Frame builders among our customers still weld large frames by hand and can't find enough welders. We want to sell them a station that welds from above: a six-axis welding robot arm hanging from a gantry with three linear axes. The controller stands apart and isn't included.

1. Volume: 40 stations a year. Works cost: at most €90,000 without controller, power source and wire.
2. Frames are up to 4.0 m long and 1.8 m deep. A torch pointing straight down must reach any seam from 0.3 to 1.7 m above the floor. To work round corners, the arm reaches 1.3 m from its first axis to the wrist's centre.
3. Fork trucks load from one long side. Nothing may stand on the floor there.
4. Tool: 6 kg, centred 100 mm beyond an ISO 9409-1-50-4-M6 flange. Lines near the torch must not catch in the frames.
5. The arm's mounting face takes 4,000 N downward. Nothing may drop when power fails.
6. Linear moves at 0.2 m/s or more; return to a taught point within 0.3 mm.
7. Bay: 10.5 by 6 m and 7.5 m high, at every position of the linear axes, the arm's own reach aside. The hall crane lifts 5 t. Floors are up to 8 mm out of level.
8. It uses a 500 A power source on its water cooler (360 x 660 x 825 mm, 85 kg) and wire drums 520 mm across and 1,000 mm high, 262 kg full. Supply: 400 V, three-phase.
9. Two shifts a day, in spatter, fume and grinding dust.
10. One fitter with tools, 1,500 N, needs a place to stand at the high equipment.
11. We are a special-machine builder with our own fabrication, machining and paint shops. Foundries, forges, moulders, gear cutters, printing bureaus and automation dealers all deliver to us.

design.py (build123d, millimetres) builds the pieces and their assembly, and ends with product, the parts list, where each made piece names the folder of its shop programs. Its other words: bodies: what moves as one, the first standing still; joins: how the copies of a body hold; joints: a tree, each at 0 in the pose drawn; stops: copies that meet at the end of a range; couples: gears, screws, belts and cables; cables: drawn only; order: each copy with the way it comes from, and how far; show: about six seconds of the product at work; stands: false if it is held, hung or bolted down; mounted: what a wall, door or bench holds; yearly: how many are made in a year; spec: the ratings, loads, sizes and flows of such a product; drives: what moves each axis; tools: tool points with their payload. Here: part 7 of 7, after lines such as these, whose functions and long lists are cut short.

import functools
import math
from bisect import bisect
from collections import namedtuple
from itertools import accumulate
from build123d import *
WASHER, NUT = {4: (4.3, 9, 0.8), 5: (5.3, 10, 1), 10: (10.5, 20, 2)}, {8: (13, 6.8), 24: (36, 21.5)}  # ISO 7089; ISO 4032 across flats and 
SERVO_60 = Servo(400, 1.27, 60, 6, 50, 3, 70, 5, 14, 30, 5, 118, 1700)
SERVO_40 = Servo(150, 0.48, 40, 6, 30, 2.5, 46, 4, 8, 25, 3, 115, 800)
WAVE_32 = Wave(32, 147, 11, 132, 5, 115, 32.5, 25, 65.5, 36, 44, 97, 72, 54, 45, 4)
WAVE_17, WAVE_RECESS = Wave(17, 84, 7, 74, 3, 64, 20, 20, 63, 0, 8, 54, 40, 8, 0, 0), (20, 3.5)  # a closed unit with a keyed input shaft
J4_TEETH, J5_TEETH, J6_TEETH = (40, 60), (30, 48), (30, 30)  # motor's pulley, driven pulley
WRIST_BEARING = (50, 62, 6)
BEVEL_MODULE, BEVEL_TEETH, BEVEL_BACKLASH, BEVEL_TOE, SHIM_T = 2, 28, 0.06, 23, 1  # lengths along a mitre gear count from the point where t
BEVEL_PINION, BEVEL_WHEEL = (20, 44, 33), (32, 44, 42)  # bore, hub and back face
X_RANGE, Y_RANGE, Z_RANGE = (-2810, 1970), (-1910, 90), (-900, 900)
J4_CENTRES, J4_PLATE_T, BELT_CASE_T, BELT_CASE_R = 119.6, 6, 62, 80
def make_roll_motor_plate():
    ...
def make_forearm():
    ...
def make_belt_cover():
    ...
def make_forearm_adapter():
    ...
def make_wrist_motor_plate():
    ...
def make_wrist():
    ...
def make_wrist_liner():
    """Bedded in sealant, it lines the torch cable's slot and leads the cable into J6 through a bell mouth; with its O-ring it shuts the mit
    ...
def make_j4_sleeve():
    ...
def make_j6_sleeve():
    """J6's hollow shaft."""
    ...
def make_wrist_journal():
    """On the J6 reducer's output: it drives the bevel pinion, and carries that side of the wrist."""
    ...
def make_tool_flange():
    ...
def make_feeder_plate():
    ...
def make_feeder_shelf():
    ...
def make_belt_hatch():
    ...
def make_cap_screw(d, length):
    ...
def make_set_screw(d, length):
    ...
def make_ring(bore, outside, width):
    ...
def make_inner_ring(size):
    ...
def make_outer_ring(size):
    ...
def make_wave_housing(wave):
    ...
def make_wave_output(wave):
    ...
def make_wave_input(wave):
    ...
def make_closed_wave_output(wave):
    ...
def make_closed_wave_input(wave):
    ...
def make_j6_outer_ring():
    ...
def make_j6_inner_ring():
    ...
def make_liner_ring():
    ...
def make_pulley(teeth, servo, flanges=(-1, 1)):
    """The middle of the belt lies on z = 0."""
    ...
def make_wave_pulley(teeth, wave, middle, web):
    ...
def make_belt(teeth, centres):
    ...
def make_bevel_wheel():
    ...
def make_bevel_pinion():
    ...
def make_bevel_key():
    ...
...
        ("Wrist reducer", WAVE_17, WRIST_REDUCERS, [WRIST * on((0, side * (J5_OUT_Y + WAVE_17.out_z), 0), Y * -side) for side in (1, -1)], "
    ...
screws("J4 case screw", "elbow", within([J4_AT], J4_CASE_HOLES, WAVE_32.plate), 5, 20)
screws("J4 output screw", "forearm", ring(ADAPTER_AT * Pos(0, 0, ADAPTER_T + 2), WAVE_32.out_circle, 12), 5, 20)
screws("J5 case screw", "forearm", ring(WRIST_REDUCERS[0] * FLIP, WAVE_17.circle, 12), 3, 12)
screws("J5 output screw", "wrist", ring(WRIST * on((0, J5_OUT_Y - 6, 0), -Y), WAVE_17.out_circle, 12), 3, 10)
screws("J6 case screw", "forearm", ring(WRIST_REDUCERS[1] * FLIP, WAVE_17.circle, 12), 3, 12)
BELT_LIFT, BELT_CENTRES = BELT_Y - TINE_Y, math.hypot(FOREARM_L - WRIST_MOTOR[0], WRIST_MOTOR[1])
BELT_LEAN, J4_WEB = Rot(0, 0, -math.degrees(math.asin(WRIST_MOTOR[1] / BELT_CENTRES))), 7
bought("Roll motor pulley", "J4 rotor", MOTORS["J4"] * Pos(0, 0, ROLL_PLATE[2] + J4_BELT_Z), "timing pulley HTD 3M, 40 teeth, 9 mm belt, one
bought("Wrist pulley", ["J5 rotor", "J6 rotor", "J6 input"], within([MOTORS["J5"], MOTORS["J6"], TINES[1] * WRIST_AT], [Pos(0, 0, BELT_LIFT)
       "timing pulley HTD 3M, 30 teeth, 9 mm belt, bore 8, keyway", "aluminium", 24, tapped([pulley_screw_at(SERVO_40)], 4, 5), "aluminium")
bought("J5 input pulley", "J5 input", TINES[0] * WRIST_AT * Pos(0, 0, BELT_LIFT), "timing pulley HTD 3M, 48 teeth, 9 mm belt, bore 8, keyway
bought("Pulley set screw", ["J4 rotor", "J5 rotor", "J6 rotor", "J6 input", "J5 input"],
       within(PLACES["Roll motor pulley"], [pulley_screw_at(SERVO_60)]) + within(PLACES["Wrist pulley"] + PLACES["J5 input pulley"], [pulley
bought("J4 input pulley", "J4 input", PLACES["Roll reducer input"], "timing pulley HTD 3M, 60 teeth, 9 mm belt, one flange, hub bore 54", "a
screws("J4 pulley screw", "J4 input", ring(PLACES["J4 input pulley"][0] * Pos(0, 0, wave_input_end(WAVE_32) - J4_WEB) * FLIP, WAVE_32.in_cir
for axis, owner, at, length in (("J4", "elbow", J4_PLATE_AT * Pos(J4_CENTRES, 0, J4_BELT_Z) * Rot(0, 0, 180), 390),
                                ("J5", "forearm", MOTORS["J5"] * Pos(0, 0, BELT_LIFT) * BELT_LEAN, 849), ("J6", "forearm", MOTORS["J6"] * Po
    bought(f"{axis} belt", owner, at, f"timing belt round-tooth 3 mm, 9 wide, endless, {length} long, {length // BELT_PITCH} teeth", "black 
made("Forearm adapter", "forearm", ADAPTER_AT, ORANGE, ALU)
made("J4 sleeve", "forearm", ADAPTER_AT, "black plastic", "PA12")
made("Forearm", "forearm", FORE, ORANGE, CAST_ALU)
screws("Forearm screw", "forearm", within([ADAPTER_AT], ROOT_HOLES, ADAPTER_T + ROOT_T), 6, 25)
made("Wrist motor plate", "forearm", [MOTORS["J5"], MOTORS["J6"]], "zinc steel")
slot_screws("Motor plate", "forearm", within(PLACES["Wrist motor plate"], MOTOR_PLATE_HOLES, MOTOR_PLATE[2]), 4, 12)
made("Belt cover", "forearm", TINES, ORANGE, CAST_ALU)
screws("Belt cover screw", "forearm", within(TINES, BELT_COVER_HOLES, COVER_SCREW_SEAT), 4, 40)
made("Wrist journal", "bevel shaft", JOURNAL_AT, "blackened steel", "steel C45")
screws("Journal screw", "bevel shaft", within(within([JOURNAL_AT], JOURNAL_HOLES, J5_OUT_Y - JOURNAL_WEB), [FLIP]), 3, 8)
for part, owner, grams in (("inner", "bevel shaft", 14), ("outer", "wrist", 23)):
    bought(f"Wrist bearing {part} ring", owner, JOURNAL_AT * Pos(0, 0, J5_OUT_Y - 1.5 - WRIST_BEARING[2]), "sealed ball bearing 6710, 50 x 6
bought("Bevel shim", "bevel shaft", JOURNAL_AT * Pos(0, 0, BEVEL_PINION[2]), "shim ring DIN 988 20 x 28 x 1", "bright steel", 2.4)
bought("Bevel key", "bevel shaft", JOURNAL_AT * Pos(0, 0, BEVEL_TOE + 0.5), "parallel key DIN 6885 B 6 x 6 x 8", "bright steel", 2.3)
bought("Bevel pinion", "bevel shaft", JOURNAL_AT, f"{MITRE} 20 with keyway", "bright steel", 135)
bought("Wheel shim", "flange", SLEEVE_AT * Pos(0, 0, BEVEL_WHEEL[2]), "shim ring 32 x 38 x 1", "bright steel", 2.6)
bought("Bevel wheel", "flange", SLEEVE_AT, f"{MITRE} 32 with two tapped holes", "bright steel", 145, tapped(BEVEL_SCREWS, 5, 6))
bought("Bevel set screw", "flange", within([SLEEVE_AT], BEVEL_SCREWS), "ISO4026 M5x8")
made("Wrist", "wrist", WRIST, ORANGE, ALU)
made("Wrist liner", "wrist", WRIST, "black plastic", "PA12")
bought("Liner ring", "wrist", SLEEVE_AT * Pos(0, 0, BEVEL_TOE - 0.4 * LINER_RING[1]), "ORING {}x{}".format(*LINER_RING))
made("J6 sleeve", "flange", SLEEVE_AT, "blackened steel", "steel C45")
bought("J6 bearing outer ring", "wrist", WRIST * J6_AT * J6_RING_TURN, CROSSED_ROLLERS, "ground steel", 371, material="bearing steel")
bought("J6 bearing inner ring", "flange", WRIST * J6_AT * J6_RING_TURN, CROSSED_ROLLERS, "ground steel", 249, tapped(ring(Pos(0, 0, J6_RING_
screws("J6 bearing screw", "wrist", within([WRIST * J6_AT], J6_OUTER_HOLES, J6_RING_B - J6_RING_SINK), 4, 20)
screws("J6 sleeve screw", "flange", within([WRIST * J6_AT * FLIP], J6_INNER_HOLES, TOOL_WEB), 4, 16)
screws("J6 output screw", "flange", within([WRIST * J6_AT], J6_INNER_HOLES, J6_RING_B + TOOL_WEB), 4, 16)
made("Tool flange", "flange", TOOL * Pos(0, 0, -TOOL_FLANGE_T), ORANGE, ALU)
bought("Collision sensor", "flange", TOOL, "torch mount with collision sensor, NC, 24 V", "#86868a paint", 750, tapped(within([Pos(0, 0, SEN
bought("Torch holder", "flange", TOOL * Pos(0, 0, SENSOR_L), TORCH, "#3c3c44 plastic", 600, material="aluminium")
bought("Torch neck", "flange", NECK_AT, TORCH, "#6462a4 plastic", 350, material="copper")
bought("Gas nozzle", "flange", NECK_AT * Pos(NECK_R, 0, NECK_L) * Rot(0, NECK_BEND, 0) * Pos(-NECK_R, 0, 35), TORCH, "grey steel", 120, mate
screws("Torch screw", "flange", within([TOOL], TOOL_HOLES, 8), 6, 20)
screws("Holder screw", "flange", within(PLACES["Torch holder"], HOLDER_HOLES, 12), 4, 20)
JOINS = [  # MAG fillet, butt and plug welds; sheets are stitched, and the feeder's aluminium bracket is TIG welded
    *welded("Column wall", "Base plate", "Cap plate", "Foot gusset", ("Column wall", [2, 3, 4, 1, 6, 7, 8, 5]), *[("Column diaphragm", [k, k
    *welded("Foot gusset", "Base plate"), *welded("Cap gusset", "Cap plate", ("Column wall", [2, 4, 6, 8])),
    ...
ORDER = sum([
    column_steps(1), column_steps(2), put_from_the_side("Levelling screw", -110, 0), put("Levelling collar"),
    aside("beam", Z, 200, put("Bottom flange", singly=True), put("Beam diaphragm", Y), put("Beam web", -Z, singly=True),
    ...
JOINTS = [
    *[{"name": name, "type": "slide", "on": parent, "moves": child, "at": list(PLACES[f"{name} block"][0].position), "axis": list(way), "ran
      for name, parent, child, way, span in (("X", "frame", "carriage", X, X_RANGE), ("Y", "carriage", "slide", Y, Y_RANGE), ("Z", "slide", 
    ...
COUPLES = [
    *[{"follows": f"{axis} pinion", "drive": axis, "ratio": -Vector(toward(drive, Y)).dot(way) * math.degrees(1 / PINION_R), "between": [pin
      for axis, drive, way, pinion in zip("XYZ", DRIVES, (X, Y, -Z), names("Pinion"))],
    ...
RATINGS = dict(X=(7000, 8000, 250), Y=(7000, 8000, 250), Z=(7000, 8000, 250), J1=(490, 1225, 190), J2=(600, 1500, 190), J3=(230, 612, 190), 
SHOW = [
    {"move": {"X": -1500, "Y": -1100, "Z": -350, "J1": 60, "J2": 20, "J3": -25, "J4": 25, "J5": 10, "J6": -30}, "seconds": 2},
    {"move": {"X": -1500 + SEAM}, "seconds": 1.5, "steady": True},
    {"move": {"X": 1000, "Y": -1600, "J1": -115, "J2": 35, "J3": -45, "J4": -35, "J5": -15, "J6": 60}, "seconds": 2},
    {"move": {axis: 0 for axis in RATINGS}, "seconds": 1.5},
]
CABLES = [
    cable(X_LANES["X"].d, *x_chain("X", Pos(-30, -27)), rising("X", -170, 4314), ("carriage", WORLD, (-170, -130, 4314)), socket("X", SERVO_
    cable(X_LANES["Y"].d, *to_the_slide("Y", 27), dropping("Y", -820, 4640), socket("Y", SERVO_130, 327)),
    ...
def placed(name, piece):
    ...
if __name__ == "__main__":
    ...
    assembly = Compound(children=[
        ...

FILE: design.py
        *placed("Roll motor plate", make_roll_motor_plate()),  # Roll motor plate
        *placed("Roll plate washer", make_ring(*WASHER[5])),  # Roll plate washer
        *placed("Roll plate screw", make_cap_screw(5, 12)),  # Roll plate screw
        *placed("Belt hatch", make_belt_hatch()),  # Belt hatch
        *placed("Hood screw", make_cap_screw(4, 8)),  # Hood screw
        *placed("Feeder plate", make_feeder_plate()),  # Feeder plate
        *placed("Wire feeder", make_wire_feeder()),  # Wire feeder
        *placed("Feeder shelf", make_feeder_shelf()),  # Feeder shelf
        *placed("Feeder plate screw", make_cap_screw(6, 20)),  # Feeder plate screw
        *placed("Feeder screw", make_cap_screw(6, 20)),  # Feeder screw
        *placed("Roll reducer housing", make_wave_housing(WAVE_32)),  # Roll reducer housing
        *placed("Roll reducer output", make_wave_output(WAVE_32)),  # Roll reducer output
        *placed("Roll reducer input", make_wave_input(WAVE_32)),  # Roll reducer input
        *placed("Wrist reducer housing", make_wave_housing(WAVE_17)),  # Wrist reducer housing
        *placed("Wrist reducer output", make_closed_wave_output(WAVE_17)),  # Wrist reducer output
        *placed("Wrist reducer input", make_closed_wave_input(WAVE_17)),  # Wrist reducer input
        *placed("J4 case screw", make_cap_screw(5, 20)),  # J4 case screw
        *placed("J4 output screw", make_cap_screw(5, 20)),  # J4 output screw
        *placed("J5 case screw", make_cap_screw(3, 12)),  # J5 case screw
        *placed("J5 output screw", make_cap_screw(3, 10)),  # J5 output screw
        *placed("J6 case screw", make_cap_screw(3, 12)),  # J6 case screw
        *placed("J6 output screw", make_cap_screw(4, 16)),  # J6 output screw
        *placed("Roll motor pulley", make_pulley(J4_TEETH[0], SERVO_60, [-1])),  # Roll motor pulley
        *placed("Wrist pulley", make_pulley(J5_TEETH[0], SERVO_40)),  # Wrist pulley
        *placed("Pulley set screw", make_set_screw(4, 5)),  # Pulley set screw
        *placed("J4 input pulley", make_wave_pulley(J4_TEETH[1], WAVE_32, J4_BELT_Z - J4_PLATE_T - BELT_CASE_T, J4_WEB)),  # J4 input pulley
        *placed("J4 pulley screw", make_cap_screw(4, 12)),  # J4 pulley screw
        *placed("J5 input pulley", make_pulley(J5_TEETH[1], SERVO_40)),  # J5 input pulley
        *placed("J4 belt", make_belt(J4_TEETH, J4_CENTRES)),  # J4 belt
        *placed("J5 belt", make_belt(J5_TEETH, BELT_CENTRES)),  # J5 belt
        *placed("J6 belt", make_belt(J6_TEETH, BELT_CENTRES)),  # J6 belt
        *placed("Forearm adapter", make_forearm_adapter()),  # Forearm adapter
        *placed("J4 sleeve", make_j4_sleeve()),  # J4 sleeve
        *placed("Forearm", make_forearm()),  # Forearm
        *placed("Forearm screw", make_cap_screw(6, 25)),  # Forearm screw
        *placed("Wrist motor plate", make_wrist_motor_plate()),  # Wrist motor plate
        *placed("Motor plate washer", make_ring(*WASHER[4])),  # Motor plate washer
        *placed("Motor plate screw", make_cap_screw(4, 12)),  # Motor plate screw
        *placed("Belt cover", make_belt_cover()),  # Belt cover
        *placed("Belt cover screw", make_cap_screw(4, 40)),  # Belt cover screw
        *placed("Wrist journal", make_wrist_journal()),  # Wrist journal
        *placed("Journal screw", make_cap_screw(3, 8)),  # Journal screw
        *placed("Wrist bearing inner ring", make_inner_ring(WRIST_BEARING)),  # Wrist bearing inner ring
        *placed("Wrist bearing outer ring", make_outer_ring(WRIST_BEARING)),  # Wrist bearing outer ring
        *placed("Bevel shim", make_ring(BEVEL_PINION[0], 28, SHIM_T)),  # Bevel shim
        *placed("Bevel key", make_bevel_key()),  # Bevel key
        *placed("Bevel pinion", make_bevel_pinion()),  # Bevel pinion
        *placed("Wheel shim", make_ring(BEVEL_WHEEL[0], 38, SHIM_T)),  # Wheel shim
        *placed("Bevel wheel", make_bevel_wheel()),  # Bevel wheel
        *placed("Bevel set screw", make_set_screw(5, 8)),  # Bevel set screw
        *placed("Wrist", make_wrist()),  # Wrist
        *placed("Wrist liner", make_wrist_liner()),  # Wrist liner
        *placed("Liner ring", make_liner_ring()),  # Liner ring
        *placed("J6 sleeve", make_j6_sleeve()),  # J6 sleeve
        *placed("J6 sleeve screw", make_cap_screw(4, 16)),  # J6 sleeve screw
        *placed("J6 bearing outer ring", make_j6_outer_ring()),  # J6 bearing outer ring
        *placed("J6 bearing inner ring", make_j6_inner_ring()),  # J6 bearing inner ring
        *placed("J6 bearing screw", make_cap_screw(4, 20)),  # J6 bearing screw
        *placed("Tool flange", make_tool_flange()),  # Tool flange
        *placed("Collision sensor", make_collision_sensor()),  # Collision sensor
        *placed("Torch holder", make_torch_holder()),  # Torch holder
        *placed("Torch neck", make_torch_neck()),  # Torch neck
        *placed("Gas nozzle", make_gas_nozzle()),  # Gas nozzle
        *placed("Torch screw", make_cap_screw(6, 20)),  # Torch screw
        *placed("Holder screw", make_cap_screw(4, 20)),  # Holder screw
    ])

product = {
    "name": "Overhead gantry welding robot workstation",
    "yearly": 40,
    "pieces": PIECES,
    "bodies": BODIES,
    "joins": JOINS,
    "joints": JOINTS,
    "couples": COUPLES,
    "stops": [{"joint": axis, "at": end, "between": [struck, buffer]}
              for axis, end, struck, buffer in zip("XXYYZZ", X_RANGE + Y_RANGE + Z_RANGE, names("Striker") + names("Strike plate"), names("Buffer"))],
    "drives": [{"joint": axis, "by": [f"{name} stator-{k + 1}", f"{name} rotor-{k + 1}"], **dict(zip(("rated", "peak", "speed"), RATINGS[axis])), "brake": True, **({"with": "J5"} if axis == "J6" else {})}
               for name, _, axes, *_ in SERVOS for k, axis in enumerate(axes)],
    "tools": [{"on": "Tool flange-1", "at": list(TOOL.position), "payload_kg": 6}],
    "cables": CABLES,
    "order": ORDER,
    "show": SHOW,
    "stands": False,
    "mounted": names("Base plate") + names("Ladder foot"),
    "spec": {"grams": 8_000_000, "volts": 400, "loads": [{"on": "Ram flange-1", "newtons": 4000, "way": [0, 0, -1]}, {"on": "Platform deck-1", "newtons": 1500, "way": [0, 0, -1]}]},
}
